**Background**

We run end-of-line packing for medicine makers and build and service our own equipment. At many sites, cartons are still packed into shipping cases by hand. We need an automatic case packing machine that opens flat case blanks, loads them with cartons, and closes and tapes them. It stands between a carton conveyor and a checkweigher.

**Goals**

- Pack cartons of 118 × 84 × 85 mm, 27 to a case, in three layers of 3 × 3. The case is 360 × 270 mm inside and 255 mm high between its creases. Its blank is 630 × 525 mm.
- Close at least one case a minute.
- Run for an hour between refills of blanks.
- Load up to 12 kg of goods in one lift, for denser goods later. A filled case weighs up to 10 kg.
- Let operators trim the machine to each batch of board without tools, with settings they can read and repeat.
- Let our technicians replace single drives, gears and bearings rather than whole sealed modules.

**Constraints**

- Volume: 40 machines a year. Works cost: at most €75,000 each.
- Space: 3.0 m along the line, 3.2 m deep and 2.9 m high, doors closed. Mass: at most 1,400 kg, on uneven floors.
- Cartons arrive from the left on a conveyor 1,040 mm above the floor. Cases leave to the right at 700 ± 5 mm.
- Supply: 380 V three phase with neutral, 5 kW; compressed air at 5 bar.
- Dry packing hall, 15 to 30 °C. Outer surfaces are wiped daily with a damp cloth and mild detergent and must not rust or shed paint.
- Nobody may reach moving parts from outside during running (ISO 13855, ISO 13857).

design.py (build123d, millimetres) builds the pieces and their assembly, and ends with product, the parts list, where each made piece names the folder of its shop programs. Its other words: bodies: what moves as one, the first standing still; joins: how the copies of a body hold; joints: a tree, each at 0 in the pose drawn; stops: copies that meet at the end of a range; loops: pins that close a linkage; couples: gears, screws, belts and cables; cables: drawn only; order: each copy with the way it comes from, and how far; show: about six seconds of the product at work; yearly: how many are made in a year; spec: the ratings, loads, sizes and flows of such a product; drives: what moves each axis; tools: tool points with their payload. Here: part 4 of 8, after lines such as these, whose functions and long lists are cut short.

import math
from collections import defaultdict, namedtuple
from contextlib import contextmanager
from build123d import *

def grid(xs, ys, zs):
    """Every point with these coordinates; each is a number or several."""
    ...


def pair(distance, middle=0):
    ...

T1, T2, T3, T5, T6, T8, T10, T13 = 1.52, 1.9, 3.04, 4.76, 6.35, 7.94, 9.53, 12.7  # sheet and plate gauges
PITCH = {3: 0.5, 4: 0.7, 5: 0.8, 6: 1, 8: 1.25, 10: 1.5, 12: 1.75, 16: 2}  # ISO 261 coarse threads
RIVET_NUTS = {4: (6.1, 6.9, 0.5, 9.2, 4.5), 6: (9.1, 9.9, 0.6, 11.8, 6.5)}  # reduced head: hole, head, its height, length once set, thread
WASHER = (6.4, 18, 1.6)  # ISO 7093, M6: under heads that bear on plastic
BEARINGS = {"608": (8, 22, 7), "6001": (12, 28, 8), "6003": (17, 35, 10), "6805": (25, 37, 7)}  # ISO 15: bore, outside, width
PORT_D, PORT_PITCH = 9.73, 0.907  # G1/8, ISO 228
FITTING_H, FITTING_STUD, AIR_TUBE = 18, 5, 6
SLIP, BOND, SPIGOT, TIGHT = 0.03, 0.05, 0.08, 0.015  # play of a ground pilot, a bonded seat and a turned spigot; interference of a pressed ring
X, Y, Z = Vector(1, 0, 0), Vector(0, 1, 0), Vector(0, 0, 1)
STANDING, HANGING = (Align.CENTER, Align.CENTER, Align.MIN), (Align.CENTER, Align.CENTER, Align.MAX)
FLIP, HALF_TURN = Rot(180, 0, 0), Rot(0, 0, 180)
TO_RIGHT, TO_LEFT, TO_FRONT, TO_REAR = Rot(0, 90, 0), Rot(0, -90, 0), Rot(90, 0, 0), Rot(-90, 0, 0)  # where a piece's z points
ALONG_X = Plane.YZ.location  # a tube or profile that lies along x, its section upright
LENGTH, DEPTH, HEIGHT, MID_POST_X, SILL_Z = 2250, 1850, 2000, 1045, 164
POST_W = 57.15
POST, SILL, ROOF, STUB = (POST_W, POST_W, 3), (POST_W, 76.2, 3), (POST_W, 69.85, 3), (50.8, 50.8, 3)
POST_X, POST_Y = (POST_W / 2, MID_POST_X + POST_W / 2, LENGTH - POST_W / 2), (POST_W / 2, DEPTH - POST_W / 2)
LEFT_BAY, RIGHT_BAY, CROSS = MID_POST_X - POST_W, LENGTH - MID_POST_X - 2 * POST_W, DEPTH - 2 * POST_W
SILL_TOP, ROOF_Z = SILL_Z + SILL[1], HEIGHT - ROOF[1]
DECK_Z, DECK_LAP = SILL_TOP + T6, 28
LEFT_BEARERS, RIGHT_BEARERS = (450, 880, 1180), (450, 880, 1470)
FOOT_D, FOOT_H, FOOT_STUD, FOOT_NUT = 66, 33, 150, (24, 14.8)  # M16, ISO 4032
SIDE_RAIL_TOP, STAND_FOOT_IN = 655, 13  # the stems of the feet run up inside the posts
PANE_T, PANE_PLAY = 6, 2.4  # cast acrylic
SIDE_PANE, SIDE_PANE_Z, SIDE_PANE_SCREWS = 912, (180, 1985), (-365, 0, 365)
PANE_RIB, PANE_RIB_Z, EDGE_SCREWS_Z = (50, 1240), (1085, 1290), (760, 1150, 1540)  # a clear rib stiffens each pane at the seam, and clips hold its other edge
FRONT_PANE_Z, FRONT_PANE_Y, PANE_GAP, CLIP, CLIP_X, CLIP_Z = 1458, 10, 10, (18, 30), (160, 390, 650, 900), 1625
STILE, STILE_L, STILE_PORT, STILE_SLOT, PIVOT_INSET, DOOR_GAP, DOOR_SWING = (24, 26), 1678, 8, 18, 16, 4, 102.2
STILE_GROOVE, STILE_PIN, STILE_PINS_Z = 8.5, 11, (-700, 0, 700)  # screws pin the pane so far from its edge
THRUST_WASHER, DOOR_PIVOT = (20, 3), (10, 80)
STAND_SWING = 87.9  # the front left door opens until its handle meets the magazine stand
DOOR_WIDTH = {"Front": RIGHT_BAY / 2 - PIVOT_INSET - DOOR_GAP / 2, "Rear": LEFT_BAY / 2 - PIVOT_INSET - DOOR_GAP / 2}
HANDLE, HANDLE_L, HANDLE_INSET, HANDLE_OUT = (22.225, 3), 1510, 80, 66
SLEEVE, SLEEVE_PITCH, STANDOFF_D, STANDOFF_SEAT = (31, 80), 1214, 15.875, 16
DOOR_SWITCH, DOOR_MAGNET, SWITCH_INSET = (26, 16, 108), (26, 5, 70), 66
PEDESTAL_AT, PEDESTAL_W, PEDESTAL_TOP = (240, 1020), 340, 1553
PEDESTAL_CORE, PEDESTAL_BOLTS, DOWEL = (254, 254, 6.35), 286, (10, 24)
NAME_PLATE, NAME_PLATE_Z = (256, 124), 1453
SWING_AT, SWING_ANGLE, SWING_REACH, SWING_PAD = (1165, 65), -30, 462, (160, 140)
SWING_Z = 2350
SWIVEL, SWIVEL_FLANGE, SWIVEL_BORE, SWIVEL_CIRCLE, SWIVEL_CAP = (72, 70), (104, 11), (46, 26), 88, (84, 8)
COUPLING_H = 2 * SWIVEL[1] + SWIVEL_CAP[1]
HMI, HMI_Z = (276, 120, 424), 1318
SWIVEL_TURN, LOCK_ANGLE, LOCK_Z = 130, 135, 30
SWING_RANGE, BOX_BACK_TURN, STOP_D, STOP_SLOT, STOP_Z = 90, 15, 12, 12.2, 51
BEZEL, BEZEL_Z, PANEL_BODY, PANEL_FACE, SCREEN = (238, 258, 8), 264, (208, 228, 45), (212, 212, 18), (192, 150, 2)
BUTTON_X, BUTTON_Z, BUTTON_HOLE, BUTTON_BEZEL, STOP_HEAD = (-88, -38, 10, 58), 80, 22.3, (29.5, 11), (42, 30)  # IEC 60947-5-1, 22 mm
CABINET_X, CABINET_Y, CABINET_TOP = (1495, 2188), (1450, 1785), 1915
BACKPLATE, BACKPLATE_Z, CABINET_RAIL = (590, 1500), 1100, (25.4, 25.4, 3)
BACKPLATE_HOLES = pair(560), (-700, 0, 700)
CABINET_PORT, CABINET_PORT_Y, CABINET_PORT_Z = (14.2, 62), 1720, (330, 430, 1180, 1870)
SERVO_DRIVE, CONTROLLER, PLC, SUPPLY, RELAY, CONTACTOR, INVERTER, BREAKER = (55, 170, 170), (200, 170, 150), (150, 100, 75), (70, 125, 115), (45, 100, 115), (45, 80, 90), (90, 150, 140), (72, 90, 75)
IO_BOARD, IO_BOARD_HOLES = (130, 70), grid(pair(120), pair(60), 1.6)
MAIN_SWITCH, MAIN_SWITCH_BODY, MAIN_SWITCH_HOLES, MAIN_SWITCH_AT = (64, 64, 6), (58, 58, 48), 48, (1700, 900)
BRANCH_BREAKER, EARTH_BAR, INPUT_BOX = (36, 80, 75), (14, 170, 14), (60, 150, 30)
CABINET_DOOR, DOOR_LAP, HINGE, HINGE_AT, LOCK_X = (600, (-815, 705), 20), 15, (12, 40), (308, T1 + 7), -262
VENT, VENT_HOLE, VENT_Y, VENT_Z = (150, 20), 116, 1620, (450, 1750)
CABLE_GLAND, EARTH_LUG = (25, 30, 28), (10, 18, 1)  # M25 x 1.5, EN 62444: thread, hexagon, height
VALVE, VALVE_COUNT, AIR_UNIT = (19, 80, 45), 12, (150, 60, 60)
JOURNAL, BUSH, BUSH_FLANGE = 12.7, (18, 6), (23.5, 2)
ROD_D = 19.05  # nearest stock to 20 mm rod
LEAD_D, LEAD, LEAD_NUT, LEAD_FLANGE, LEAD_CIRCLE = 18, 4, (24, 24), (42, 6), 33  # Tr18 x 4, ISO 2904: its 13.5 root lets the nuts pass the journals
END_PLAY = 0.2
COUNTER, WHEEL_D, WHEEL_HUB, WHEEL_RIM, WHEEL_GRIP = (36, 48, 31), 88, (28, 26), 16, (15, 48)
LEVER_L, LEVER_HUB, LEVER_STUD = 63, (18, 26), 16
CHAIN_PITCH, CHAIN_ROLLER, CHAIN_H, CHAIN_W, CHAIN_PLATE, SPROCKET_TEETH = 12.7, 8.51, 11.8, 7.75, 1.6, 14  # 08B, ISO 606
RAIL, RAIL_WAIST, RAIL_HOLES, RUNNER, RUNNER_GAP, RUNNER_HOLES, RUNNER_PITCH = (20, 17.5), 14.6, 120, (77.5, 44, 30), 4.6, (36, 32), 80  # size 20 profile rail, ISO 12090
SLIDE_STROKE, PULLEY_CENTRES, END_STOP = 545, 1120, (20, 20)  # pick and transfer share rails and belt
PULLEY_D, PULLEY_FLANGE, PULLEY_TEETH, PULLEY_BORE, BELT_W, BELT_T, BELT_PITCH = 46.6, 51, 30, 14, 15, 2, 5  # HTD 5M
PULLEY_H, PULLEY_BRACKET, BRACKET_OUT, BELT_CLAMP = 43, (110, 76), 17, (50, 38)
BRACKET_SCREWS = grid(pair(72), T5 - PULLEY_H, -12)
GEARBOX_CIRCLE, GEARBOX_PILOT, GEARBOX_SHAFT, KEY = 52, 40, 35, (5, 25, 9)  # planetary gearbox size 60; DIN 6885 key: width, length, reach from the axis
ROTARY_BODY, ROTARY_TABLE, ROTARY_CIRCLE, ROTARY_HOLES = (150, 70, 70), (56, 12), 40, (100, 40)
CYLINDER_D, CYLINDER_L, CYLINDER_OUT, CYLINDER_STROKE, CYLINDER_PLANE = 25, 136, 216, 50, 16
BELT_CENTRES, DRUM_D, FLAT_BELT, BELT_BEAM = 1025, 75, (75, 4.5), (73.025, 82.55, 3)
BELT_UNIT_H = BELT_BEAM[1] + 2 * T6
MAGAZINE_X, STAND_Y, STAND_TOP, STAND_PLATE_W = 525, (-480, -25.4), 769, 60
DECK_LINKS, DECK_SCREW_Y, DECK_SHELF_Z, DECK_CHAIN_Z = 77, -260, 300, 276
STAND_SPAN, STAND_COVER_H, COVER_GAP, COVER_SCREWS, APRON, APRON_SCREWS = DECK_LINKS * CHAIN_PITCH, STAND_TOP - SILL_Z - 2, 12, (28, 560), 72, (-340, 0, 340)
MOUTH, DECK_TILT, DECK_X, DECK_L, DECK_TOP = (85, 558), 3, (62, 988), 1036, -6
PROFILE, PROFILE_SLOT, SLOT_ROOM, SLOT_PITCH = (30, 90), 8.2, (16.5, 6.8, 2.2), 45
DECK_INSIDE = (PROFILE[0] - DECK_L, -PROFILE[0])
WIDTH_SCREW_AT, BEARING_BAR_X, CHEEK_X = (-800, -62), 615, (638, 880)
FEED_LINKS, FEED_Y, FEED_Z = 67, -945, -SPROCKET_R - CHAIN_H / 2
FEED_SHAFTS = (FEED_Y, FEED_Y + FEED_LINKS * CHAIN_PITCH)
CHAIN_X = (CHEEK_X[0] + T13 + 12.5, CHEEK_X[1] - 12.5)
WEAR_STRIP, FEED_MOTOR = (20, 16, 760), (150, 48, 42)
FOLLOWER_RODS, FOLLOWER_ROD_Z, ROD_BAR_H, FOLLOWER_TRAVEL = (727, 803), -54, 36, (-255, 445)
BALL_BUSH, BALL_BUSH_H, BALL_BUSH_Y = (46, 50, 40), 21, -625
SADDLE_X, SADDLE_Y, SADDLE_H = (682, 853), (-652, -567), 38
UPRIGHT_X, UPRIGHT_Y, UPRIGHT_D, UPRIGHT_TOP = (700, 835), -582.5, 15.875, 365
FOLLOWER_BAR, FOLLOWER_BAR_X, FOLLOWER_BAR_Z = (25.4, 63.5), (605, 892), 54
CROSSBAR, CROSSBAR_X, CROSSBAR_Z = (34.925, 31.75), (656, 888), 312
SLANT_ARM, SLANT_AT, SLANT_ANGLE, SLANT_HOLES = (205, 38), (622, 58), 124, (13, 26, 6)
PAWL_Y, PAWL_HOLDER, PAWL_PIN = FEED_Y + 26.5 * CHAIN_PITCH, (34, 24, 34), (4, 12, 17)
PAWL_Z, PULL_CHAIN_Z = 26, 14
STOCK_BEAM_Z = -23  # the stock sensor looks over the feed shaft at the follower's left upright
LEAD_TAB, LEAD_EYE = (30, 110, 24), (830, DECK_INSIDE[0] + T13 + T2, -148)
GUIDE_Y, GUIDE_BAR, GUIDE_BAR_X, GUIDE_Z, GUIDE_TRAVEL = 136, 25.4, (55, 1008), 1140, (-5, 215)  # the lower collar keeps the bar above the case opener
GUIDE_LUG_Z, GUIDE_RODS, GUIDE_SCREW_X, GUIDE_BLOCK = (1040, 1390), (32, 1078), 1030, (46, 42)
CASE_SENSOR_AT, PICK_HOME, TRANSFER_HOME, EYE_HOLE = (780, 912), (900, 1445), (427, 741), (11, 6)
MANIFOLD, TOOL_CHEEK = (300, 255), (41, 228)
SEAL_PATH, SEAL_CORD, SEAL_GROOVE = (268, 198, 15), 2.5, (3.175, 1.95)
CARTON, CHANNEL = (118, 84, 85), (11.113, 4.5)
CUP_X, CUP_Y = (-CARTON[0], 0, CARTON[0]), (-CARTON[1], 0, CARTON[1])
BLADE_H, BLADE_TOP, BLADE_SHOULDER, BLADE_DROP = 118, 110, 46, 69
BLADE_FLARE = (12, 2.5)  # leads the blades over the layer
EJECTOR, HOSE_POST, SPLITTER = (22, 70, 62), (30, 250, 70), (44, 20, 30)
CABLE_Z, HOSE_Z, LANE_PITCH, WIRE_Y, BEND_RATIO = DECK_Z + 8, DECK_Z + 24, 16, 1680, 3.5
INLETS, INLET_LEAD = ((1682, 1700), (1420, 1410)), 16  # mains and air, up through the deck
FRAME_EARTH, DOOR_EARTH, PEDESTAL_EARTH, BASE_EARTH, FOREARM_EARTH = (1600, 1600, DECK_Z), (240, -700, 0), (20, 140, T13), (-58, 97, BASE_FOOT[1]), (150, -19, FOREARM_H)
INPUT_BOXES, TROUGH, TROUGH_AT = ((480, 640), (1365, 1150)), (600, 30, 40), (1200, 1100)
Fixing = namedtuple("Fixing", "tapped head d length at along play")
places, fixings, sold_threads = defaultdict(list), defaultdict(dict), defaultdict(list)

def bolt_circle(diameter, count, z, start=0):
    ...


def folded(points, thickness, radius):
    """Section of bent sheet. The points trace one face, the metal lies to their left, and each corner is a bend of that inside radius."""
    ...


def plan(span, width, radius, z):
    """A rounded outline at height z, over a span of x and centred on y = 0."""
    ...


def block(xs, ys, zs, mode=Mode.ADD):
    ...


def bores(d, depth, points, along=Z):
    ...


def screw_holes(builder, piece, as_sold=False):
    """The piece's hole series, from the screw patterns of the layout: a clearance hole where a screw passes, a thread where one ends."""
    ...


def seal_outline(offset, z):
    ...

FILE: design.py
def make_manifold_seal():
    """Drawn round, on the groove's floor; the lid squeezes it by 22 per cent."""
    path = seal_outline(0, T13 - SEAL_GROOVE[1] + SEAL_CORD / 2).face().outer_wire()
    with BuildPart() as ring:
        with BuildSketch(Plane(path @ 0, z_dir=path % 0)):
            Circle(SEAL_CORD / 2)
        sweep(path=path)
    return ring.part


def make_manifold():
    wide, deep = CHANNEL
    with BuildPart() as plate:
        extrude(plan(pair(MANIFOLD[0]), MANIFOLD[1], 6, 0), amount=T13)
        extrude(seal_outline(SEAL_GROOVE[0] / 2, T13) - seal_outline(-SEAL_GROOVE[0] / 2, T13), amount=-SEAL_GROOVE[1], mode=Mode.SUBTRACT)
        with BuildSketch(Plane.XY.offset(T13)):
            with Locations(*[(0, y) for y in CUP_Y]):
                SlotCenterToCenter(2 * CUP_X[-1], wide)
            SlotCenterToCenter(2 * CUP_Y[-1], wide, rotation=90)
        extrude(amount=-deep, mode=Mode.SUBTRACT)
        bores(PORT_D, T13, grid(CUP_X, CUP_Y, 0))
        screw_holes(plate, "Manifold")
    return plate.part


def make_guide_blade():
    half, (high, out) = MANIFOLD[0] / 2, BLADE_FLARE
    with BuildPart() as blade:
        with BuildSketch() as face:
            Polygon((-half, high + 4), (half, high + 4), (half, BLADE_SHOULDER), (BLADE_TOP / 2, BLADE_H), (-BLADE_TOP / 2, BLADE_H), (-half, BLADE_SHOULDER), align=None)
            fillet(face.vertices().filter_by_position(Axis.Y, BLADE_SHOULDER, BLADE_H), 50)
        extrude(amount=T1)
        extrude(Plane.YZ * folded([(0, out), (high, 0), (high + 4, 0)], T1, 2), amount=half, both=True)
        screw_holes(blade, "Guide blade")
    return blade.part


def make_ejector():
    with BuildPart() as ejector:
        Box(*EJECTOR, align=STANDING)
        for side in (-1, 1):
            block(pair(EJECTOR[0]), (side * 22, side * EJECTOR[1]), (6, EJECTOR[2]), Mode.SUBTRACT)
        fillet(ejector.edges().group_by(Axis.Z)[-1], 3)
        bores(AIR_TUBE + 0.2, 12, grid(0, pair(24), EJECTOR[2]), -Z)
        screw_holes(ejector, "Ejector")
    return ejector.part


def make_hose_post():
    wide, high, reach = HOSE_POST
    with BuildPart() as post:
        extrude(Plane.XZ * folded([(-48, 0), (0, 0), (0, high), (reach, high)], T5, 5), amount=wide / 2, both=True)
        screw_holes(post, "Hose post")
    return post.part


def make_air_splitter():
    with BuildPart() as splitter:
        extrude(plan(pair(SPLITTER[0]), SPLITTER[1], 4, 0), amount=SPLITTER[2] / 2)
        Cylinder(SPLITTER[1] / 2 - 1, SPLITTER[2], align=STANDING)
        screw_holes(splitter, "Air splitter")
    return splitter.part


# ---- Layout: every copy is put in its place in the order of assembly, with its screws
bodies, joins, order = defaultdict(list, frame=[]), [], []
joints, stops, couples, loops, drives, cables = [], [], [], [], [], []
benches, carriers, body_of = [order], ["frame"], {}


def piece_of(copy):
    return copy.rpartition("-")[0]


def place_of(copy):
    return places[piece_of(copy)][int(copy.rpartition("-")[2]) - 1]


def point(place, at=(0, 0, 0)):
    return (place * Pos(*at)).position


def direction(place, way):
    return point(place, way) - point(place)


def numbers(vector):
    return [round(v, 5) for v in vector]


@contextmanager
def on(body):
    """What is put inside moves with this body."""
    carriers.append(body)
    yield
    carriers.pop()


@contextmanager
def bench(name, way=Z, travel=150):
    """What is put inside is built aside, and then goes in as one from that side."""
    benches.append([])
    yield
    steps = benches.pop()
    benches[-1] += [{"group": name, "steps": steps}, {"put": ["@" + name], "from": numbers(way), "travel": travel}]


def unit(parts, place, way=Z, travel=60):
    """Puts (piece, body) pairs in one step, coming from a side given in their own axes."""
    copies = []
    for piece, body, *shift in parts:
        places[piece].append(place * shift[0] if shift else place)
        copies.append(f"{piece}-{len(places[piece])}")
        body_of[copies[-1]] = body or carriers[-1]
        bodies[body_of[copies[-1]]].append(copies[-1])
    benches[-1].append({"put": copies, "from": numbers(direction(place, way)), "travel": travel} if benches[-1] else {"put": copies})
    return copies


def put(piece, place, way=Z, travel=60, **joined):
    """Puts one copy; weld=, glue=, press= and the like name what it is joined to."""
    copy, = unit([(piece, None)], place, way, travel)
    for kind, others in joined.items():
        joins.extend([copy, other, kind] for other in ([others] if isinstance(others, str) else others))
    return copy


def via(*moves):
    """The last step's way in has several straight moves, listed from its place outward."""
    benches[-1][-1] = {"put": benches[-1][-1]["put"], "path": [numbers(move) for move in moves]}


def lay(piece, place):
    """A chain is led round its wheels and closed by its joining link; an endless belt is slipped over them with the idler slackened."""
    copy = put(piece, place)
    benches[-1][-1] = {"put": [copy], "in_place": "wound"}  # wound into place, with no straight way in
    return copy


def brings(step, copy):
    return copy in step.get("put", ()) or any(brings(inner, copy) for inner in step.get("steps", ()))


def screws(size, copy, points, way, *under, room=2, rivet_nuts=None, lock_nuts=None, washers=False, play=0):
    """A screw pattern, set with threadlocker. Points and way (where the heads look) are in the copy's axes. The screws pass the copy and what lies under it;
    the last of these is tapped, or has rivet nuts in its face or lock nuts behind it, so far below the heads. Play widens the holes of a pane, which grows with warmth."""
    head, d, length = size.split()[0], *map(int, size.split()[1][1:].split("x"))
    stack, place, steps = (copy, *under), place_of(copy), benches[-1]

    def pattern(piece, depth, facing, travel):
        return unit([(piece, body_of[stack[-1]], Plane(Vector(at) - way * depth, z_dir=facing).location) for at in points], place, facing, travel)

    for held in stack:
        local = place_of(held).inverse() * place
        for at in points:
            hole = Fixing(held == stack[-1] and not lock_nuts, head, d, length, point(local, at), direction(local, -way), play)
            if hole.tapped and rivet_nuts:
                hole = hole._replace(tapped=False, head="Rivet nut", at=hole.at + hole.along * rivet_nuts)
            fixings[piece_of(held)][tuple(round(v, 1) for v in (*hole.at + Vector(0.013, 0.013, 0.013), *hole.along))] = hole
    if rivet_nuts:
        joins.extend([nut, stack[-1], "crimp"] for nut in pattern(f"Rivet nut M{d}", rivet_nuts, way, 20))
        steps.insert(next(k for k, step in enumerate(steps) if brings(step, copy)), steps.pop())
    if washers:
        pattern("Large washer", 0, way, 10)
    bolts = pattern(f"{head} screw M{d}x{length}", -WASHER[2] * washers, way, length + room)
    if lock_nuts:
        pattern(f"Lock nut M{d}", lock_nuts, -way, 15)
    return bolts


def bearing(number, place, way, shaft, seat, travel=30):
    """A ball bearing between the bodies of its shaft and its seat."""
    return unit([(f"Bearing {number} inner", shaft), (f"Bearing {number} outer", seat)], place, way, travel)


def joint(name, kind, parent, child, place, axis=Z, span=None, **more):
    joints.append({"name": name, "type": kind, "on": parent, "moves": child, "at": numbers(point(place)), "axis": numbers(direction(place, axis)), **({"range": list(span)} if span else {}), **more})


def ends(name, *meetings):
    """The pairs of copies that meet at the two ends of a joint's range."""
    span = next(j["range"] for j in joints if j["name"] == name)
    stops.extend({"joint": name, "at": at, "between": list(two)} for at, two in zip(span, meetings) if two)


def drive(name, by, rated, peak, speed, **more):
    drives.append({"joint": name, "by": list(by), "rated": rated, "peak": peak, "speed": speed, **more})


def way_points(runs):
    """(body, point, heading or None) for runs of (body, frame, points); a point may carry its heading."""
    return [(body, point(place, at[:3]), direction(place, at[3]) if len(at) > 3 else None) for body, place, *points in runs for at in points]


def cable(d, finish, *runs):
    """A lead, hose or conduit that hangs in a free curve through its points."""
    spots = way_points(runs)
    ways = [(b[1] - a[1]).normalized() for a, b in zip(spots, spots[1:])]
    through = [[body, numbers(at), numbers((before + after if heading is None else heading).normalized())] for (body, at, heading), before, after in zip(spots, ways[:1] + ways, ways + ways[-1:])]
    cables.append({"d": d, "finish": finish, "through": through})


def laid(d, finish, *runs):
    """A lead or hose that is laid in straight runs; its points are the corners, which are rounded."""
    spots, bends = way_points(runs), []
    legs = [b[1] - a[1] for a, b in zip(spots, spots[1:])]
    shares = [0.9, *[0.49] * (len(legs) - 2), 0.9]
    for (body, at, heading), before, after, first, second in zip(spots[1:], legs, legs[1:], shares, shares[1:]):
        reach = min(BEND_RATIO * d * math.tan(math.radians(before.get_angle(after) / 2)) + 1, first * before.length, second * after.length)
        bends += [(body, at, heading)] if heading else [(body, at - before.normalized() * reach, before), (body, at + after.normalized() * reach, after)]
    cable(d, finish, *[(body, FLOOR, (*at, heading)) for body, at, heading in [(*spots[0][:2], legs[0]), *bends, (*spots[-1][:2], legs[-1])]])


def thread(male, d, start, end, pitch=None):
    return {"male": male, "d": d, "pitch": pitch or PITCH[d], "from": [0, 0, start], "to": [0, 0, end]}


def rivet_thread(d):
    length, threaded = RIVET_NUTS[d][3:]
    return thread(False, d, threaded - length, -length)


def made(folder, material, finish, **more):
    return {"folder": folder, "material": material, "finish": finish, **more}


def bought(name, material, finish, grams, *threads, tapped=None, **more):
    """A unit as sold; tapped names the piece whose hole series it lists as threads."""
    holes = sold_threads[tapped]
    return {"bought": name, "material": material, "finish": finish, "grams": grams, **({"threads": [*threads, *holes]} if threads or holes else {}), **more}


FLOOR = Location()


# ---- Frame, guards, pedestal, operator box and cabinet
LEFT_DECK, RIGHT_DECK = "Left deck-1", "Right deck-1"
BAYS = (("Left", POST_W, LEFT_BAY, LEFT_BEARERS), ("Right", MID_POST_X + POST_W, RIGHT_BAY, RIGHT_BEARERS))
SWING = Pos(*SWING_AT, 0) * Rot(0, 0, SWING_ANGLE)
OPERATOR = SWING * Pos(SWING_REACH, -HMI[1] / 2, HMI_Z)
PLATE = Plane((sum(CABINET_X) / 2, CABINET_Y[0] + T2 + CABINET_RAIL[1] + T6, BACKPLATE_Z), x_dir=-X, z_dir=Y).location
CABINET_MOUTH = Plane((sum(CABINET_X) / 2, CABINET_Y[1], BACKPLATE_Z), x_dir=-X, z_dir=Y).location
COVER_RAILS = pair(CABINET_X[1] - CABINET_X[0] - 2 * T2 - CABINET_RAIL[0])
CABINET_SIDE = Plane((CABINET_X[0], 0, 0), x_dir=-Y, z_dir=-X).location
DEVICES = [("Robot controller", CONTROLLER, 160, 560), ("PLC", PLC, -60, 560), ("Safety relay", RELAY, -200, 560),
           *[("Servo drive", SERVO_DRIVE, 200 - 80 * k, 240) for k in range(6)], ("Power supply", SUPPLY, -60, -60), *[("Inverter", INVERTER, 20 - 110 * k, -300) for k in range(3)],
           *[("Branch breaker", BRANCH_BREAKER, 200 - 80 * k, 79) for k in range(6)], ("Branch breaker", BRANCH_BREAKER, -140, -60), *[("Branch breaker", BRANCH_BREAKER, 110 + 60 * k, -300) for k in range(3)],
           ("Earth bar", EARTH_BAR, 235, -560), ("Main breaker", BREAKER, 160, -540), *[("Contactor", CONTACTOR, 40 - 80 * k, -540) for k in range(3)]]
IO_BOARD_AT, VALVES_AT, AIR_UNIT_AT = (160, -60), (-1600, 1270), (-1570, 1470)
FLANKS = Pos(0, DEPTH / 2, 0) * Rot(0, 0, -90), Pos(LENGTH, DEPTH / 2, 0) * Rot(0, 0, 90)
foot_plates, door_switches, photocells, edge_clips, earth_lugs = [], [], {}, {}, {}


def weld_frame():
    """Built across from the left: a side, the rails and bearers of a bay, the next side."""
    beams = []
    for k, x in enumerate(POST_X):
        kind, turn = ("Side", "Middle", "Side")[k], Pos(x, DEPTH / 2, 0) * (HALF_TURN if k == 2 else FLOOR)
        with bench(f"frame side {k + 1}", X):
            front = put("Post", Pos(x, POST_Y[0], SILL_Z))
            sill, roof = (put(piece, turn * Pos(0, -CROSS / 2, z) * TO_REAR, X, weld=front) for piece, z in (("Side sill", SILL_Z + SILL[1] / 2), (f"{kind} roof rail", HEIGHT - ROOF[1] / 2)))
            rear = put("Post", Pos(x, POST_Y[1], SILL_Z), Y, weld=(sill, roof))
            for post in (front, rear):
                put("Post cap", place_of(post) * Pos(0, 0, HEIGHT - SILL_Z - T3), weld=post)
                foot_plates.append(put("Post foot", place_of(post), -Z, weld=post))
            if k == 2:
                put("Outfeed rail", Pos(x, POST_W, SIDE_RAIL_TOP - POST_W / 2) * TO_REAR, X, weld=(front, rear))
        joins.extend([beam, (front, rear, sill)[end], "weld"] for beam, end in beams)
        if k < 2:
            bay, start, width, bearers = BAYS[k]
            beams = [(put(f"{bay} sill", Pos(start, y, SILL_Z + SILL[1] / 2) * ALONG_X, weld=sill), 2) for y in bearers]  # as bearers, their holes vent the welded tubes
            for end, at in enumerate((Pos(start, POST_Y[0], 0), Pos(start + width, POST_Y[1], 0) * HALF_TURN)):
                for what, z in (("sill", SILL_Z + SILL[1] / 2), ("roof rail", HEIGHT - ROOF[1] / 2)):
                    beams.append((put(f"{bay} {what}", at * Pos(0, 0, z) * ALONG_X, Y, weld=(front, rear)[end]), end))
    for k, (bay, start, _, bearers) in enumerate(BAYS):
        put(f"{bay} deck", Pos(start, POST_W, SILL_TOP), weld=[f"Side sill-{k + 1}", f"Side sill-{k + 2}", *(f"{bay} sill-{n + 1}" for n in range(len(bearers)))])
    put("Pedestal pad", Pos(*PEDESTAL_AT, DECK_Z), weld=LEFT_DECK)
    put("Swing pad", Pos(*SWING_AT, HEIGHT), weld=("Right roof rail-1", "Middle roof rail-1"))
    for x in CLIP_X:
        put("Pane clip", Pos(x, FRONT_PANE_Y, ROOF_Z), -Z, weld="Left roof rail-1")
    for x, turn, post in ((POST_W, TO_LEFT, "Post-1"), (MID_POST_X, TO_RIGHT, "Post-3")):
        put("Pane clip", Pos(x, FRONT_PANE_Y, CLIP_Z) * turn, -Z, weld=post)
    for k, posts in enumerate((("Post-2", "Post-1"), ("Post-5", "Post-6"))):
        for x, turn, post in zip(pair(CROSS), (TO_LEFT, TO_RIGHT), posts):
            for z in EDGE_SCREWS_Z:
                edge_clips[k, x > 0, z] = put("Pane clip", FLANKS[k] * Pos(x, T5, z) * turn, -Z, weld=post)
    with bench("cabinet", -Y, 60):
        shell = put("Cabinet", Pos(CABINET_X[0], CABINET_Y[0], DECK_Z))
        for x in BACKPLATE_HOLES[0]:
            put("Cabinet rail", PLATE * Pos(x, 0, -T6 - CABINET_RAIL[1] / 2) * TO_FRONT, Y, weld=shell)
        for x in COVER_RAILS:
            put("Cabinet rail", CABINET_MOUTH * Pos(x, 0, -CABINET_RAIL[1] / 2) * TO_FRONT, Y, weld=shell)
        put("Cabinet roof", Pos(sum(CABINET_X) / 2, sum(CABINET_Y) / 2, CABINET_TOP), weld=shell)
    joins.append([shell, RIGHT_DECK, "weld"])


def fit_feet():
    for plate in foot_plates:
        with bench("foot under " + plate.lower(), -Z, 60):
            unit([("Foot stem", None), ("Foot pad", None)], place_of(plate) * Pos(0, 0, -SILL_Z))
            put("Foot nut", place_of(plate) * Pos(0, 0, -T13 - FOOT_NUT[1]))


def build_pedestal():
    at = Pos(*PEDESTAL_AT, DECK_Z)
    for x in pair(PEDESTAL_BOLTS):
        put("Dowel", at * Pos(x, 0, 0), press="Pedestal pad-1")
    with bench("pedestal"):
        foot = put("Pedestal foot", at * Pos(0, 0, T13))
        top = put("Pedestal top", Pos(*PEDESTAL_AT, PEDESTAL_TOP - T13), weld=put("Pedestal core", at * Pos(0, 0, 2 * T13), weld=foot))
    screws("Cap M12x25", foot, grid(pair(PEDESTAL_BOLTS), pair(PEDESTAL_BOLTS), T13), Z, "Pedestal pad-1")
    for turn in (FLOOR, HALF_TURN):
        skin = put("Pedestal skin", at * turn * Pos(0, 0, 1), -Y, 8)
        for plate, z in ((foot, 1.5 * T13), (top, PEDESTAL_TOP - DECK_Z - T13 / 2)):
            for side in (1, -1):
                screws("Button M5x12", skin, [(side * PEDESTAL_W / 2, -PEDESTAL_W / 8, z - 1)], X * side, plate)
    sign = put("Name plate", Pos(PEDESTAL_AT[0], PEDESTAL_AT[1] - PEDESTAL_W / 2, NAME_PLATE_Z) * TO_FRONT)
    screws("Button M3x8", sign, grid(*(pair(size - 12) for size in NAME_PLATE), T1), Z, "Pedestal skin-1")
    return top


def fit_controls(shell):
    panel, *face = unit([("Touch panel", None), ("Touch panel frame", None), ("Touch screen", None)], OPERATOR * Pos(0, 0, BEZEL_Z) * TO_FRONT)
    joins.extend([part, panel, "glue"] for part in face)
    screws("Cap M4x8", shell, grid(pair(PANEL_BODY[0] + 17), T2, pair(PANEL_BODY[1] - 40, BEZEL_Z)), Y, panel)
    for x, parts in zip(BUTTON_X, (("Button body", "Start cap"), ("Button body", "Halt cap"), ("Button body", "Reset cap"), ("Stop body", "Stop head"))):
        unit([(part, None) for part in parts], OPERATOR * Pos(x, 0, BUTTON_Z) * TO_FRONT)
        put("Button nut", OPERATOR * Pos(x, T2, BUTTON_Z) * TO_REAR)


def build_operator_box():
    """The arm swings aside for the front doors and the box turns under it, on two like couplings. A stop screw in the spigot's slot keeps each together and ends its turn."""
    roof, under = (Pos(at) * Rot(0, 0, SWIVEL_TURN) for at in ((*SWING_AT, HEIGHT + T10), point(SWING, (SWING_REACH, 0, HMI_Z + HMI[2]))))
    bolts, lock_way, shaft = bolt_circle(SWIVEL_CIRCLE, 4, SWIVEL_FLANGE[1], 90), Vector(polar(1, LOCK_ANGLE)), SWIVEL_BORE[0] - SPIGOT
    sockets = [put("Swivel base", roof)]
    screws("Cap M8x20", sockets[0], bolts, Z, "Swing pad-1")
    with on("swing arm"), bench("swing arm"):
        drop = put("Swing drop", SWING * Pos(SWING_REACH, 0, HMI_Z + HMI[2] + COUPLING_H) * HALF_TURN)
        beam = put("Swing beam", SWING * Pos(0, 0, SWING_Z) * TO_RIGHT, -X, weld=drop)
        riser = put("Swing riser", SWING * Pos(0, 0, HEIGHT + T10 + COUPLING_H), -Z, weld=beam)
        spigots = [put("Swivel spigot", at * Pos(0, 0, SWIVEL[1]), -Z, weld=tube) for at, tube in ((roof, riser), (under * Rot(0, 0, -BOX_BACK_TURN), drop))]
    pins = [*screws("Cap M12x25", sockets[0], [(SWIVEL[0] / 2, 0, STOP_Z)], X)]
    lock = set_screw("M6x8", sockets[0], lock_way, LOCK_Z, shaft)
    with on("operator box"):
        with bench("operator box", -Z, 60):
            shell = put("Operator box", OPERATOR)
            floor, top = (put(f"Operator box {what}", OPERATOR * Pos(0, (HMI[1] + T2) / 2, z), Y, 130, weld=shell) for what, z in (("floor", 0), ("top", HMI[2] - T10)))
            fit_controls(shell)
            back = put("Operator box back", OPERATOR * Pos(0, HMI[1], 0), Y)
            for plate, z in ((floor, T6 / 2), (top, HMI[2] - T10 / 2)):
                screws("Button M3x8", back, grid(pair(HMI[0] - 60), T1, z), Y, plate)
            sockets.append(put("Swivel base", under))
            screws("Cap M8x20", sockets[1], bolts, Z, top)
        pins += screws("Cap M12x25", sockets[1], [(SWIVEL[0] / 2, 0, STOP_Z)], X)
        lever = put("Clamp lever", under * Plane(lock_way * (shaft / 2 + LEVER_STUD) + Z * LOCK_Z, x_dir=Z, z_dir=lock_way).location * Rot(0, 0, -30))
    joint("swing arm", "hinge", "frame", "swing arm", place_of(spigots[0]), Z, (-SWING_RANGE, 0), holds_by=[lock, spigots[0]])
    joint("operator box", "hinge", "swing arm", "operator box", place_of(spigots[1]), Z, (-BOX_BACK_TURN, SWING_RANGE - BOX_BACK_TURN), holds_by=[lever, spigots[1]])
    for name, meeting in zip(("swing arm", "operator box"), zip(pins, spigots)):
        ends(name, meeting, meeting)


def fit_earth_lug(copy, at, way=Z, screw="Button M5x12"):
    """One protective conductor on a screw of its own, on bare metal."""
    earth_lugs[piece_of(copy)] = lug = put("Earth lug", place_of(copy) * Plane(tuple(at), x_dir=X, z_dir=way).location, travel=20)
    screws(screw, lug, [(0, 0, EARTH_LUG[2])], Z, copy)


def hang_cabinet_leaf(cover):
    """It opens once the two guard doors behind the cabinet are open."""
    axis, lock = CABINET_MOUTH * Pos(HINGE_AT[0], 0, HINGE_AT[1]), CABINET_MOUTH * Pos(LOCK_X, 0, T1)
    with on("cabinet leaf"):
        with bench("cabinet leaf"):
            leaf = put("Cabinet leaf", CABINET_MOUTH * Pos(0, 0, T1))
            fit_earth_lug(leaf, DOOR_EARTH, -Z, "Cap M4x8")
            body, insert = unit([("Lock body", None), ("Lock insert", "cabinet lock")], lock, -Z)
            put("Button nut", lock * Pos(0, 0, T2))
        via(X * -14, Y * 200)
    for y in pair(1100, sum(CABINET_DOOR[1]) / 2):
        halves = unit([("Hinge pin half", None), ("Hinge socket half", "cabinet leaf")], axis * Pos(0, y, 0))
        joins.extend([half, held, "weld"] for half, held in zip(halves, (cover, leaf)))
    joint("cabinet leaf", "hinge", "frame", "cabinet leaf", axis, Y, (0, 90), lifts_off=True, after={"cabinet door": DOOR_SWING, "inner cabinet door": DOOR_SWING, "cabinet lock": 90})
    joint("cabinet lock", "hinge", "cabinet leaf", "cabinet lock", lock, holds_by=[body, insert])
    ends("cabinet leaf", (leaf, cover), halves)

def fit_cabinet():
    plate = put("Backplate", PLATE, travel=240)
    for k, x in enumerate(BACKPLATE_HOLES[0]):
        screws("Button M6x20", plate, grid(x, BACKPLATE_HOLES[1], 0), Z, f"Cabinet rail-{k + 1}", rivet_nuts=T6)
    for name, size, x, y in DEVICES:
        screws("Cap M4x8", put(name, PLATE * Pos(x, y, 0)), grid(0, pair(size[1] + 15), 3), Z, plate)
    fit_earth_lug(RIGHT_DECK, point(place_of(RIGHT_DECK).inverse(), FRAME_EARTH))
    fit_board("Interface board", PLATE * Pos(*IO_BOARD_AT, 0), IO_BOARD_HOLES, plate)
    screws("Cap M4x16", put("Valve bank", CABINET_SIDE * Pos(*VALVES_AT, 0)), grid(pair(VALVE[0] * VALVE_COUNT + 16), pair(50), 6), Z, "Cabinet-1", rivet_nuts=6)
    screws("Cap M4x16", put("Air unit", CABINET_SIDE * Pos(*AIR_UNIT_AT, 0)), grid(pair(AIR_UNIT[0] + 16), 0, 3), Z, "Cabinet-1", rivet_nuts=3)
    switch = put("Main switch", Pos(CABINET_X[1], *MAIN_SWITCH_AT) * ALONG_X, -Z)
    screws("Cap M4x16", put("Main switch knob", place_of(switch)), grid(pair(MAIN_SWITCH_HOLES), pair(MAIN_SWITCH_HOLES), MAIN_SWITCH[2]), Z, "Cabinet-1", switch)
    for z in CABINET_PORT_Z:
        put("Grommet", CABINET_SIDE * Pos(-CABINET_PORT_Y, z, -T2), snap="Cabinet-1")
    for inlet in INLETS:
        put("Cable gland", Pos(*inlet, DECK_Z))
    fan = put("Filter fan", Pos(CABINET_X[1], VENT_Y, VENT_Z[0]) * ALONG_X)  # 450 W of loss warm its air by 11 K
    screws("Cap M4x35", fan, grid(pair(VENT[0] - 16), 0, VENT[1]), Z, "Cabinet-1", rivet_nuts=VENT[1])
    for at, deck in zip(INPUT_BOXES, (LEFT_DECK, RIGHT_DECK)):
        screws("Cap M4x8", put("Input box", Pos(*at, DECK_Z)), grid(0, pair(INPUT_BOX[1] + 15), 3), Z, deck)
    cover = put("Cabinet cover", CABINET_MOUTH, travel=200)
    for k, x in enumerate(COVER_RAILS):
        screws("Button M6x16", cover, grid(x, BACKPLATE_HOLES[1], T1), Z, f"Cabinet rail-{k + 3}", rivet_nuts=T1)
    hang_cabinet_leaf(cover)


def hang_door(name, kind, x, rear, hand, stop, roof, swing=DOOR_SWING):
    """A door on two shoulder screws; hand is +1 where its free edge lies to the right of the pivot, seen from outside."""
    pivot = Pos(x, DEPTH - PIVOT_INSET, 0) * HALF_TURN if rear else Pos(x, PIVOT_INSET, 0)
    width, low = DOOR_WIDTH[kind], SILL_TOP + THRUST_WASHER[1]
    leaf = pivot * Pos(0, 0, low + STILE_L / 2) * Rot(0, 90 - 90 * hand, 0)
    catch = pivot * Pos(hand * (width - SWITCH_INSET), PANE_T / 2 + DOOR_MAGNET[1], ROOF_Z)
    switch = put("Door switch", catch, -Z)
    screws("Cap M4x16", switch, grid(pair(DOOR_SWITCH[0] + 13), DOOR_SWITCH[1] / 2, -4), -Z, roof, room=120, rivet_nuts=4)
    door_switches.append(switch)
    put("Thrust washer", pivot * Pos(0, 0, SILL_TOP))
    with on(name):
        with bench(name, direction(pivot, -Y)):
            pane = put(f"{kind} door pane", leaf)
            stile = put("Pivot stile", leaf, -X, glue=pane)  # glazing silicone in the groove
            closer = put("Closing stile", leaf * Pos(width - STILE_PORT, 0, 0) * HALF_TURN, -X, glue=pane)
            for held, at in ((stile, STILE_PORT + STILE_PIN), (closer, width - STILE[0] + STILE_SLOT - STILE_PIN)):
                screws("Cap M4x16", pane, grid(at, STILE[1] / 2, STILE_PINS_Z), Y, held, play=1)
            magnet = put("Door magnet", catch, Y, glue=pane)
            grip = leaf * Pos(width - HANDLE_INSET, 0, 0)
            with bench(f"{name} handle", direction(pivot, -Y)):
                handle = put("Door handle", grip * Pos(0, -HANDLE_OUT, 0))
                sleeves = [put("Handle sleeve", grip * Pos(0, -HANDLE_OUT, z), Z * math.copysign(1, z), 200, weld=handle) for z in pair(SLEEVE_PITCH)]
                posts = [put("Handle standoff", grip * Pos(0, -PANE_T / 2, z) * TO_FRONT, -Z, weld=sleeve) for z, sleeve in zip(pair(SLEEVE_PITCH), sleeves)]
                for turn in (FLOOR, FLIP):
                    put("Tube plug", place_of(handle) * turn * Pos(0, 0, HANDLE_L / 2), press=handle)  # its gripping ribs are drawn as a plain shank
            for z, post in zip(pair(SLEEVE_PITCH), posts):
                screws("Button M6x16", pane, [(width - HANDLE_INSET, PANE_T / 2, z)], Y, post, washers=True)
        for turn in (FLOOR, FLIP):
            put("Door pivot", leaf * turn * Pos(0, 0, STILE_L / 2), travel=100)
    joint(name, "hinge", "frame", name, pivot * Pos(0, 0, low + STILE_L / 2), Z * -hand, (0, swing), **({} if rear else {"after": {"swing arm": -SWING_RANGE}}))
    ends(name, (magnet, switch), (stile if swing == DOOR_SWING else sleeves[0], stop))  # the switch's magnet keeps the door shut


def hang_guards():
    pane = put("Front pane", Pos(POST_W, FRONT_PANE_Y, FRONT_PANE_Z), Y)
    for k, clip in enumerate(places["Pane clip"][:-len(edge_clips)]):
        screws("Button M4x10", pane, [point(place_of(pane).inverse() * clip, (0, PANE_T, 8 - CLIP[1]))], Y, f"Pane clip-{k + 1}", room=45)
    for k, (side, kinds) in enumerate(zip(FLANKS, (("Infeed", "Side"), ("Outfeed", "Switch")))):
        for kind, x in zip(kinds, pair(SIDE_PANE + DOOR_GAP)):
            with bench(f"{kind.lower()} pane", direction(side, -Y), 400):
                pane = put(f"{kind} pane", side * Pos(x, 0, 0))
                put("Pane rib", side * Pos(math.copysign(DOOR_GAP + PANE_T, x) / 2, PANE_RIB[0] / 2, PANE_RIB_Z[k]) * ALONG_X, X, glue=pane)  # solvent cement
            for rail, z in ((f"Side sill-{2 * k + 1}", SILL_Z + SILL[1] / 2), (f"Side roof rail-{k + 1}", HEIGHT - ROOF[1] / 2)):
                screws("Button M6x20", pane, grid(SIDE_PANE_SCREWS, -PANE_T, z), -Y, rail, rivet_nuts=PANE_T, washers=True, play=PANE_PLAY)
            for z in EDGE_SCREWS_Z:
                screws("Button M4x10", pane, [(math.copysign(CROSS / 2 + 8 - CLIP[1], x) - x, -PANE_T, z)], -Y, edge_clips[k, x > 0, z], play=1)
    hang_door("front left door", "Front", MID_POST_X + POST_W + PIVOT_INSET, False, 1, "Stand cover-2", "Right roof rail-1", STAND_SWING)
    hang_door("front right door", "Front", LENGTH - POST_W - PIVOT_INSET, False, -1, "Post-5", "Right roof rail-1")
    hang_door("rear left door", "Rear", POST_W + PIVOT_INSET, True, -1, "Post-2", "Left roof rail-2")
    hang_door("rear middle door", "Rear", MID_POST_X - PIVOT_INSET, True, 1, "Post-4", "Left roof rail-2")
    hang_door("inner cabinet door", "Front", MID_POST_X + POST_W + PIVOT_INSET, True, -1, "Post-4", "Right roof rail-2")
    hang_door("cabinet door", "Front", LENGTH - POST_W - PIVOT_INSET, True, 1, "Post-6", "Right roof rail-2")


# ---- Adjusters, guides and drives that several stations share
def two_hands(length):
    return thread(True, LEAD_D, 0, 5 - length / 2, LEAD), thread(True, LEAD_D, -5 - length / 2, -length, LEAD)


def set_screw(size, copy, way, z, shaft):
    """A set screw through a hub, its tip on the shaft."""
    return screws(f"Set {size}", copy, [way * (shaft / 2 + int(size.split("x")[1])) + Z * z], way)[0]


def fit_bush(place, plate):
    return put("Flanged bush", place, travel=12, press=plate)


def fit_collar(place, way=Z, travel=400, piece="Rod collar", shaft=ROD_D, side=X):
    collar = put(piece, place, way, travel)
    set_screw("M6x8", collar, side, 6.5, shaft)
    return collar


def fit_nut(place, holder, piece="Lead nut"):
    nut = put(piece, place, travel=30)
    screws("Cap M4x16", nut, bolt_circle(LEAD_CIRCLE, 3, LEAD_FLANGE[1]), Z, holder)
    return nut


def fit_photocell(watches, place, plate):
    photocells[watches] = put("Photocell", place)
    screws("Cap M4x20", photocells[watches], grid(pair(16), 14, 15), Z, plate)


def fit_sprocket(place, way, travel):
    wheel = put("Sprocket", place, way, travel)
    set_screw("M6x8", wheel, Y, 14, JOURNAL)
    return wheel


def fit_handwheel(name, face, plate, piece="Handwheel", turn=0, thin=False):
    """Counter and wheel on the end of a lead screw, outside a plate or a thin wall."""
    grip = COUNTER[2] - 5
    screws("Cap M4x35", put("Position counter", face, travel=70), [(0, -22, grip)], Z, plate, rivet_nuts=grip if thin else None)
    with on(f"{name} screw"):
        set_screw("M6x8", put(piece, face * Pos(0, 0, COUNTER[2] + END_PLAY) * Rot(0, 0, turn), travel=35), X, 9, JOURNAL)


def screw_axis(name, parent, child, face, travel, nut, spindle, *meetings):
    """A slide along a lead screw's axis, which the screw moves and holds."""
    joint(f"{name} screw", "hinge", parent, f"{name} screw", face, -Z, [360 * end / LEAD for end in travel])
    joint(name, "slide", parent, child, Pos(point(place_of(nut))), direction(face, Z), travel)
    couples.append({"follows": name, "drive": f"{name} screw", "ratio": LEAD / 360, "between": [nut, spindle]})
    ends(name, *meetings)


def fit_end_stop(bed, place):
    post = put("End stop", place)
    screws("Cap M6x25", post, [(0, 0, END_STOP[1] - 6)], Z, bed)
    return post


def fit_rail(place, travel, bed, body):
    """A rail with two runner blocks and a stop at each end; gives the blocks and what meets at the ends."""
    reach = (RUNNER_PITCH + RUNNER[0]) / 2
    rail = put("Profile rail", place * Pos(sum(travel) / 2, 0, 0))
    screws("Cap M5x20", rail, grid([RAIL_HOLES * (k - 2.5) for k in range(6)], 0, 9), Z, bed, room=25)
    with on(body):
        runners = [put("Runner block", place * Pos(x, 0, 0), X, travel[1] + 2 * reach) for x in pair(RUNNER_PITCH)]
    posts = [fit_end_stop(bed, place * Pos(end + side * (reach + END_STOP[0] / 2), 0, 0)) for end, side in zip(travel, (-1, 1))]
    return runners, list(zip(runners, posts))


def screw_carriage(plate, runners):
    """The heads sit in counterbores, so that the screws take 5.3 of the blocks' 6 deep threads."""
    for runner in runners:
        local = place_of(plate).inverse() * place_of(runner)
        screws("Cap M5x12", plate, [point(local, at) for at in grid(*map(pair, RUNNER_HOLES), RUNNER[2] + T13 - 6)], Z, runner, room=10)


def fit_belt_axis(name, place, clamp_x, bed, carriage, travel, meetings, rivet_nuts=None, **more):
    """Servo, pulleys and belt of a slide. The frame lies in the drive pulley, x toward the idler, y up, z toward the motor."""
    far, clamp = place * Pos(PULLEY_CENTRES, 0, 0), place * Pos(clamp_x, PULLEY_D / 2, 0) * TO_REAR
    with on(name):
        anvil = put("Belt anvil", clamp)
    brackets = put("Servo bracket", place, Y), put("Idler bracket", far, Y)
    for bracket in brackets:
        screws("Button M6x16", bracket, BRACKET_SCREWS, Y, bed, rivet_nuts=rivet_nuts)
    case, _, shaft = unit([("Servo gearbox", None), ("Servo motor", None), ("Servo shaft", f"{name} pulley")], place * Pos(0, 0, BRACKET_OUT + T5))
    screws("Cap M5x12", brackets[0], bolt_circle(GEARBOX_CIRCLE, 4, BRACKET_OUT, 45), -Z, case)
    with on(f"{name} pulley"):
        pulley = put("Drive pulley", place, -Z, 40)
        for way in (Y, -X):
            set_screw("M5x8", pulley, way, 13.5, PULLEY_BORE - SLIP)
    _, idler = unit([("Idler stud", None), ("Idler pulley", f"{name} idler")], far, -Z, 130)
    belt = lay("Timing belt", place)
    with on(name):  # the belt is squeezed between anvil and clamp; its teeth are left out
        screws("Cap M5x40", put("Belt clamp", clamp * Pos(0, 0, BELT_T)), grid(pair(BELT_CLAMP[0] - 16), pair(BELT_CLAMP[1] - 12), T5), Z, anvil, carriage)
    joint(name, "slide", "frame", name, Pos(point(place_of(meetings[0][0]))), direction(place, X), travel, **more)
    joint(f"{name} pulley", "hinge", "frame", f"{name} pulley", place, -Z)
    joint(f"{name} idler", "hinge", "frame", f"{name} idler", far, -Z)
    couples.extend([{"follows": f"{name} pulley", "drive": name, "ratio": 360 / BELT_PITCH / PULLEY_TEETH, "between": [pulley, anvil], "belt": belt}, {"follows": f"{name} idler", "drive": f"{name} pulley", "between": [idler, pulley], "belt": belt}])
    ends(name, *meetings)
    drive(name, (case, shaft), 480, 1200, 500)


def fit_rotary(name, place, bracket, swing, turn):
    """A rotary cylinder, screwed by its back to a bracket that shares its frame."""
    body, table = unit([("Rotary cylinder", None), ("Rotary table", name, Rot(0, 0, turn))], place)
    screws("Cap M6x16", bracket, grid(*map(pair, ROTARY_HOLES), -ROTARY_TABLE[1] - ROTARY_BODY[2] - T6), -Z, body)
    joint(name, "hinge", carriers[-1], name, place, Z, swing)
    drive(name, (body, table), 10, 12, 225)
    return table


def fit_cylinder(name, face, pin, angle):
    """A cylinder from a pivot on a plate to a lever's pin. The frame lies on the plate's face; the pivot is at that angle from the pin."""
    parent, eye = carriers[-1], face * Pos(*pin)
    pivot = eye * Pos(*polar(CYLINDER_OUT, angle))
    put("Pivot spacer", pivot)
    line = pivot * Pos(0, 0, CYLINDER_PLANE) * Rot(0, 0, angle + 180)
    parts = unit([("Air cylinder", f"{name} cylinder"), ("Piston rod", f"{name} rod")], line)
    put("Pivot screw 8x25", pivot)
    unit([("Pivot screw 8x12", name)], eye * Pos(0, 0, 10))
    joint(f"{name} cylinder", "hinge", parent, f"{name} cylinder", line, Z, (-15, 15))
    joint(f"{name} rod", "slide", f"{name} cylinder", f"{name} rod", line, X, (-CYLINDER_STROKE, 0))
    loops.append({"between": [f"{name} rod", name], "at": numbers(point(eye, (0, 0, CYLINDER_PLANE))), "axis": numbers(direction(face, Z))})
    drive(name, parts, 3, 4, 210)


def fit_tug(place, plate, axle):
    tug = put("Belt tug", place, Y)
    screws("Button M6x20", tug, [(0, T5, 0)], Y, plate, axle)
    screws("Cap M5x30", tug, [(-DRUM_D / 2 - 3 - 30, -T6 / 2, 0)], -X)


def build_belt_unit(name, place):
    """Two plates on a beam, with two crowned drums on ball bearings and a flat belt; gives the stack that its screws pass."""
    parent, drum, width = carriers[-1], place * Pos(0, 0, T6), BEARINGS["6001"][2]
    plate = put("Belt motor plate", place)
    motor = unit([("Gear motor", None), ("Gear motor shaft", name)], place * Pos(BELT_CENTRES, 0, 0), -Z)
    screws("Button M5x12", plate, [(BELT_CENTRES + x, y, z) for x, y, z in bolt_circle(GEARBOX_CIRCLE, 4, T6, 45)], Z, motor[0])
    with on(name):
        driver = put("Drive drum", drum * Pos(BELT_CENTRES, 0, 0))
        for way in (-X, Y):
            set_screw("M8x12", driver, way, 17, PULLEY_BORE - SLIP)
    steady = bearing("6001", drum * Pos(BELT_CENTRES, 0, BELT_BEAM[1] - width - 3), Z, None, name)
    with bench(f"{name} idler", direction(place, Z)):
        axle = put("Drum axle", drum)
        rings = [bearing("6001", drum * Pos(0, 0, 3), -Z, None, f"{name} idler")]
        idler, = unit([("Idler drum", f"{name} idler")], drum, Z, 90)
        rings.append(bearing("6001", drum * Pos(0, 0, BELT_BEAM[1] - width - 3), Z, None, f"{name} idler"))
    joins.extend([ring, seat, "press"] for both in rings for ring, seat in zip(both, (axle, idler)))
    fit_tug(place * TO_REAR, plate, axle)
    beam = put("Belt beam", drum * Pos(DRUM_D / 2 + 10, 0, BELT_BEAM[1] / 2) * ALONG_X, Y, 100)
    belt = lay("Flat belt", drum * Pos(0, 0, BELT_BEAM[1] / 2))
    with bench(f"{name} outer plate", direction(place, Z)):
        outer = put("Belt outer plate", drum * Pos(0, 0, BELT_BEAM[1]))
        pin = put("Drum pin", place_of(outer) * Pos(BELT_CENTRES, 0, 0), -Z, press=outer)
    joins.extend([ring, seat, "press"] for ring, seat in zip(steady, (pin, driver)))
    fit_tug(place * Pos(0, 0, BELT_UNIT_H) * TO_FRONT, outer, axle)
    joint(name, "hinge", parent, name, drum * Pos(BELT_CENTRES, 0, 0))
    joint(f"{name} idler", "hinge", parent, f"{name} idler", drum * Pos(0, 0, BELT_BEAM[1] / 2))
    couples.append({"follows": f"{name} idler", "drive": name, "between": [idler, driver], "belt": belt})
    drive(name, motor, 15, 25, 560)
    return outer, beam, plate


# ---- Magazine
DECK = Pos(0, *MOUTH) * Rot(-DECK_TILT, 0, 0)
DECK_LIFTS = [Pos(x, DECK_SCREW_Y, 0) for x in pair(STAND_SPAN, MAGAZINE_X)]
PROFILE_Z = DECK_TOP - PROFILE[1] / 2
SLOT_Z = pair(SLOT_PITCH, PROFILE_Z)


def weld_stand():
    middle, front_sill = SILL_Z + SILL[1] / 2, f"Left sill-{len(LEFT_BEARERS) + 1}"
    for x, lift, sill in zip(pair(STAND_SPAN, MAGAZINE_X), DECK_LIFTS, ("Post-1", front_sill)):
        rear = put("Stand post", Pos(x, STAND_Y[1], SILL_Z), -Y, weld=sill)
        between = put("Stand side tube", Pos(x, STAND_Y[0] + STUB[0] / 2, middle) * TO_REAR, -Z, weld=rear), put("Lift shelf", lift * Pos(0, 0, DECK_SHELF_Z), -Y, weld=rear)
        front = put("Stand post", Pos(x, STAND_Y[0], SILL_Z), -Y, weld=between)
        for post in (front, rear):
            put("Stand cap", place_of(post) * Pos(0, 0, STAND_TOP - SILL_Z), weld=post)
        foot_plates.append(put("Post foot", place_of(front) * Rot(0, 0, 180 * (x > MAGAZINE_X)) * Pos(STAND_FOOT_IN, 0, 0), -Z, weld=front))
    tube = put("Stand front tube", Pos(MAGAZINE_X - (STAND_SPAN - STUB[0]) / 2, STAND_Y[0], middle) * ALONG_X, -X, weld=("Stand post-2", "Stand post-4"))
    floor = put("Stand floor", Pos(MAGAZINE_X, 0, SILL_TOP), travel=90, weld=front_sill)
    screws("Button M4x10", floor, grid(APRON_SCREWS, STAND_Y[0] - STUB[1] / 2 - T2, 12 - APRON), -Y, tube)
    for name, x, post_x, post in zip(("Left", "Right"), GUIDE_RODS, POST_X, ("Post-1", "Post-3")):
        put(f"{name} lower lug", Pos(x, GUIDE_Y, GUIDE_LUG_Z[0]), Y, weld=post)
        put("Stand cap", Pos(post_x, POST_W + STUB[1] / 2, GUIDE_LUG_Z[1]), Y, weld=post)  # as a ledge for the upper lug


def build_chain_unit():
    """Two cheeks with the chain shafts and the follower's rods between them."""
    inside, middle = (CHEEK_X[0] + T13, CHEEK_X[1]), -DECK_L / 2
    bars = [put("Rod bar", DECK * Pos(CHEEK_X[0], DECK_INSIDE[0], FOLLOWER_ROD_Z))]
    fit_photocell("stock", DECK * Pos(UPRIGHT_X[0], DECK_INSIDE[0] + T13, STOCK_BEAM_Z - EYE_HOLE[1]) * TO_REAR, bars[0])
    tab = put("Lead tab", DECK * Pos(*LEAD_EYE) * TO_FRONT, -Z)
    screws("Button M4x10", tab, grid(0, pair(18, FOLLOWER_ROD_Z - LEAD_EYE[2]), 0), -Z, bars[0])
    blocks, collars = [], []
    for x in FOLLOWER_RODS:
        put("Follower rod", DECK * Pos(x, middle, FOLLOWER_ROD_Z) * TO_REAR)
        if not blocks:
            collars.append(fit_collar(DECK * Pos(x, BALL_BUSH_Y - BALL_BUSH[1] / 2 + FOLLOWER_TRAVEL[0], FOLLOWER_ROD_Z) * TO_FRONT * Rot(0, 0, -90), -Z, 900))
        blocks += unit([("Ball bush", "follower")], DECK * Pos(x, BALL_BUSH_Y, FOLLOWER_ROD_Z + BALL_BUSH_H), Y, 640)
    collars.append(fit_collar(DECK * Pos(FOLLOWER_RODS[0], BALL_BUSH_Y + BALL_BUSH[1] / 2 + FOLLOWER_TRAVEL[1], FOLLOWER_ROD_Z) * TO_REAR * Rot(0, 0, 90)))
    bars.append(put("Rod bar", DECK * Pos(CHEEK_X[0], DECK_INSIDE[1] - T13, FOLLOWER_ROD_Z), Y))
    cheeks, wheels = [], []
    for side, (name, way) in enumerate((("Left", -X), ("Right", X))):
        with bench(f"{name.lower()} chain cheek", way, 100):
            cheek = put("Chain cheek", DECK * Pos(CHEEK_X[side], 0, 0))
            for y in FEED_SHAFTS:
                fit_bush(DECK * Plane((inside[side], y, FEED_Z), z_dir=-way).location, cheek)
            strip = put("Wear strip", DECK * Pos(inside[side] - way.X * WEAR_STRIP[0] / 2, middle, -CHAIN_H - WEAR_STRIP[1] / 2) * Rot(0, 0, 180 * side) * TO_REAR, X)
            screws("Cap M5x30", strip, grid(WEAR_STRIP[0] / 2, 0, (-340, 0, 340)), X, cheek)
        for bar, y in zip(bars, pair(DECK_L - 2 * PROFILE[0] - T13, middle)):
            screws("Cap M5x20", cheek, grid(T13 * side, y, pair(18, FOLLOWER_ROD_Z + 2)), way, bar)
        cheeks.append(cheek)
        for shaft, y in zip(("feed", "return"), FEED_SHAFTS) if side == 0 else ():
            with on(f"{shaft} shaft"), bench(f"{shaft} shaft", X, 17):
                put("Feed shaft", DECK * Pos(CHEEK_X[0], y, FEED_Z) * ALONG_X)
                wheels.append([fit_sprocket(DECK * Pos(x, y, FEED_Z) * turn * ALONG_X, -Z, 120) for x, turn in zip(CHAIN_X, (FLOOR, HALF_TURN))])
            joint(f"{shaft} shaft", "hinge", "deck", f"{shaft} shaft", DECK * Pos(sum(CHAIN_X) / 2, y, FEED_Z), -X)
    motor, sleeve = unit([("Feed motor", None), ("Feed motor sleeve", "feed shaft")], DECK * Pos(CHEEK_X[1] + T13, FEED_Y, FEED_Z) * ALONG_X, Z, 70)
    screws("Cap M5x40", motor, grid((-17, 36), pair(34), FEED_MOTOR[2] - 10), Z, cheeks[1])
    set_screw("M6x8", sleeve, Y, FEED_MOTOR[2] + 6.5, JOURNAL)
    chains = [lay("Feed chain", DECK * Pos(x, FEED_Y, FEED_Z) * ALONG_X) for x in CHAIN_X]
    joint("follower", "slide", "deck", "follower", DECK * Pos(sum(FOLLOWER_RODS) / 2, BALL_BUSH_Y, FOLLOWER_ROD_Z), Y, FOLLOWER_TRAVEL)
    ends("follower", *((blocks[0], collar) for collar in collars))
    for k, chain in enumerate(chains):
        couples.extend([{"follows": "feed shaft", "drive": "follower", "ratio": 360 / CHAIN_PITCH / SPROCKET_TEETH, "between": [wheels[0][k], f"Pawl pin-{k + 1}"], "belt": chain},
                        {"follows": "return shaft", "drive": "feed shaft", "between": [wheels[1][k], wheels[0][k]], "belt": chain}])
    drive("follower", (motor, sleeve), 200, 400, 30)
    return cheeks, blocks


def build_follower(blocks):
    top = FOLLOWER_ROD_Z + BALL_BUSH_H
    with on("follower"):
        with bench("follower", direction(DECK, Z)):
            saddle = put("Follower saddle", DECK * Pos(SADDLE_X[0], SADDLE_Y[0], top))
            for x in UPRIGHT_X:
                screws("Cap M8x20", saddle, [(x - SADDLE_X[0], UPRIGHT_Y - SADDLE_Y[0], 0)], -Z, put("Follower upright", DECK * Pos(x, UPRIGHT_Y, top + T5)))
        for x, housing in zip(FOLLOWER_RODS, blocks):
            screws("Cap M5x12", saddle, grid(pair(35, x - SADDLE_X[0]), pair(35, BALL_BUSH_Y - SADDLE_Y[0]), T5), Z, housing)
        bars = []
        for piece, start, z in (("Follower bar", FOLLOWER_BAR_X[0], FOLLOWER_BAR_Z), ("Follower crossbar", CROSSBAR_X[0], CROSSBAR_Z)):
            bars.append(put(piece, DECK * Pos(start, UPRIGHT_Y, z) * ALONG_X, Y, 360))
            screws("Set M5x8", bars[-1], [(-8 - UPRIGHT_D / 2, 0, x - start) for x in UPRIGHT_X], -X)
        arm = put("Follower arm", DECK * Pos(SLANT_AT[0], UPRIGHT_Y + FOLLOWER_BAR[0] / 2 + T5, SLANT_AT[1]) * TO_FRONT * Rot(0, 0, SLANT_ANGLE), -Z)
        screws("Sunk M6x20", arm, grid((-9, 11), 0, 0), -Z, bars[0])
        for x in CHAIN_X:
            holder = put("Pawl holder", DECK * Pos(x, PAWL_Y, PAWL_Z), -Y)
            screws("Cap M4x35", holder, grid(pair(22), UPRIGHT_Y - FOLLOWER_BAR[0] / 2 - PAWL_Y - PAWL_HOLDER[1], 8), -Y, bars[0])
            put("Pawl pin", place_of(holder), travel=100, rests=holder)
    eye, middle = PAWL_Z + PAWL_HOLDER[2] / 2 + 52, sum(CHAIN_X) / 2
    left, right = pair(CHAIN_X[1] - CHAIN_X[0] - PAWL_PIN[2], middle)
    cable(4, "bright steel", ("follower", DECK, (left, PAWL_Y, eye, X - Z), (middle, PAWL_Y, PULL_CHAIN_Z, X), (right, PAWL_Y, eye, X + Z)))  # one pull lifts both pawls
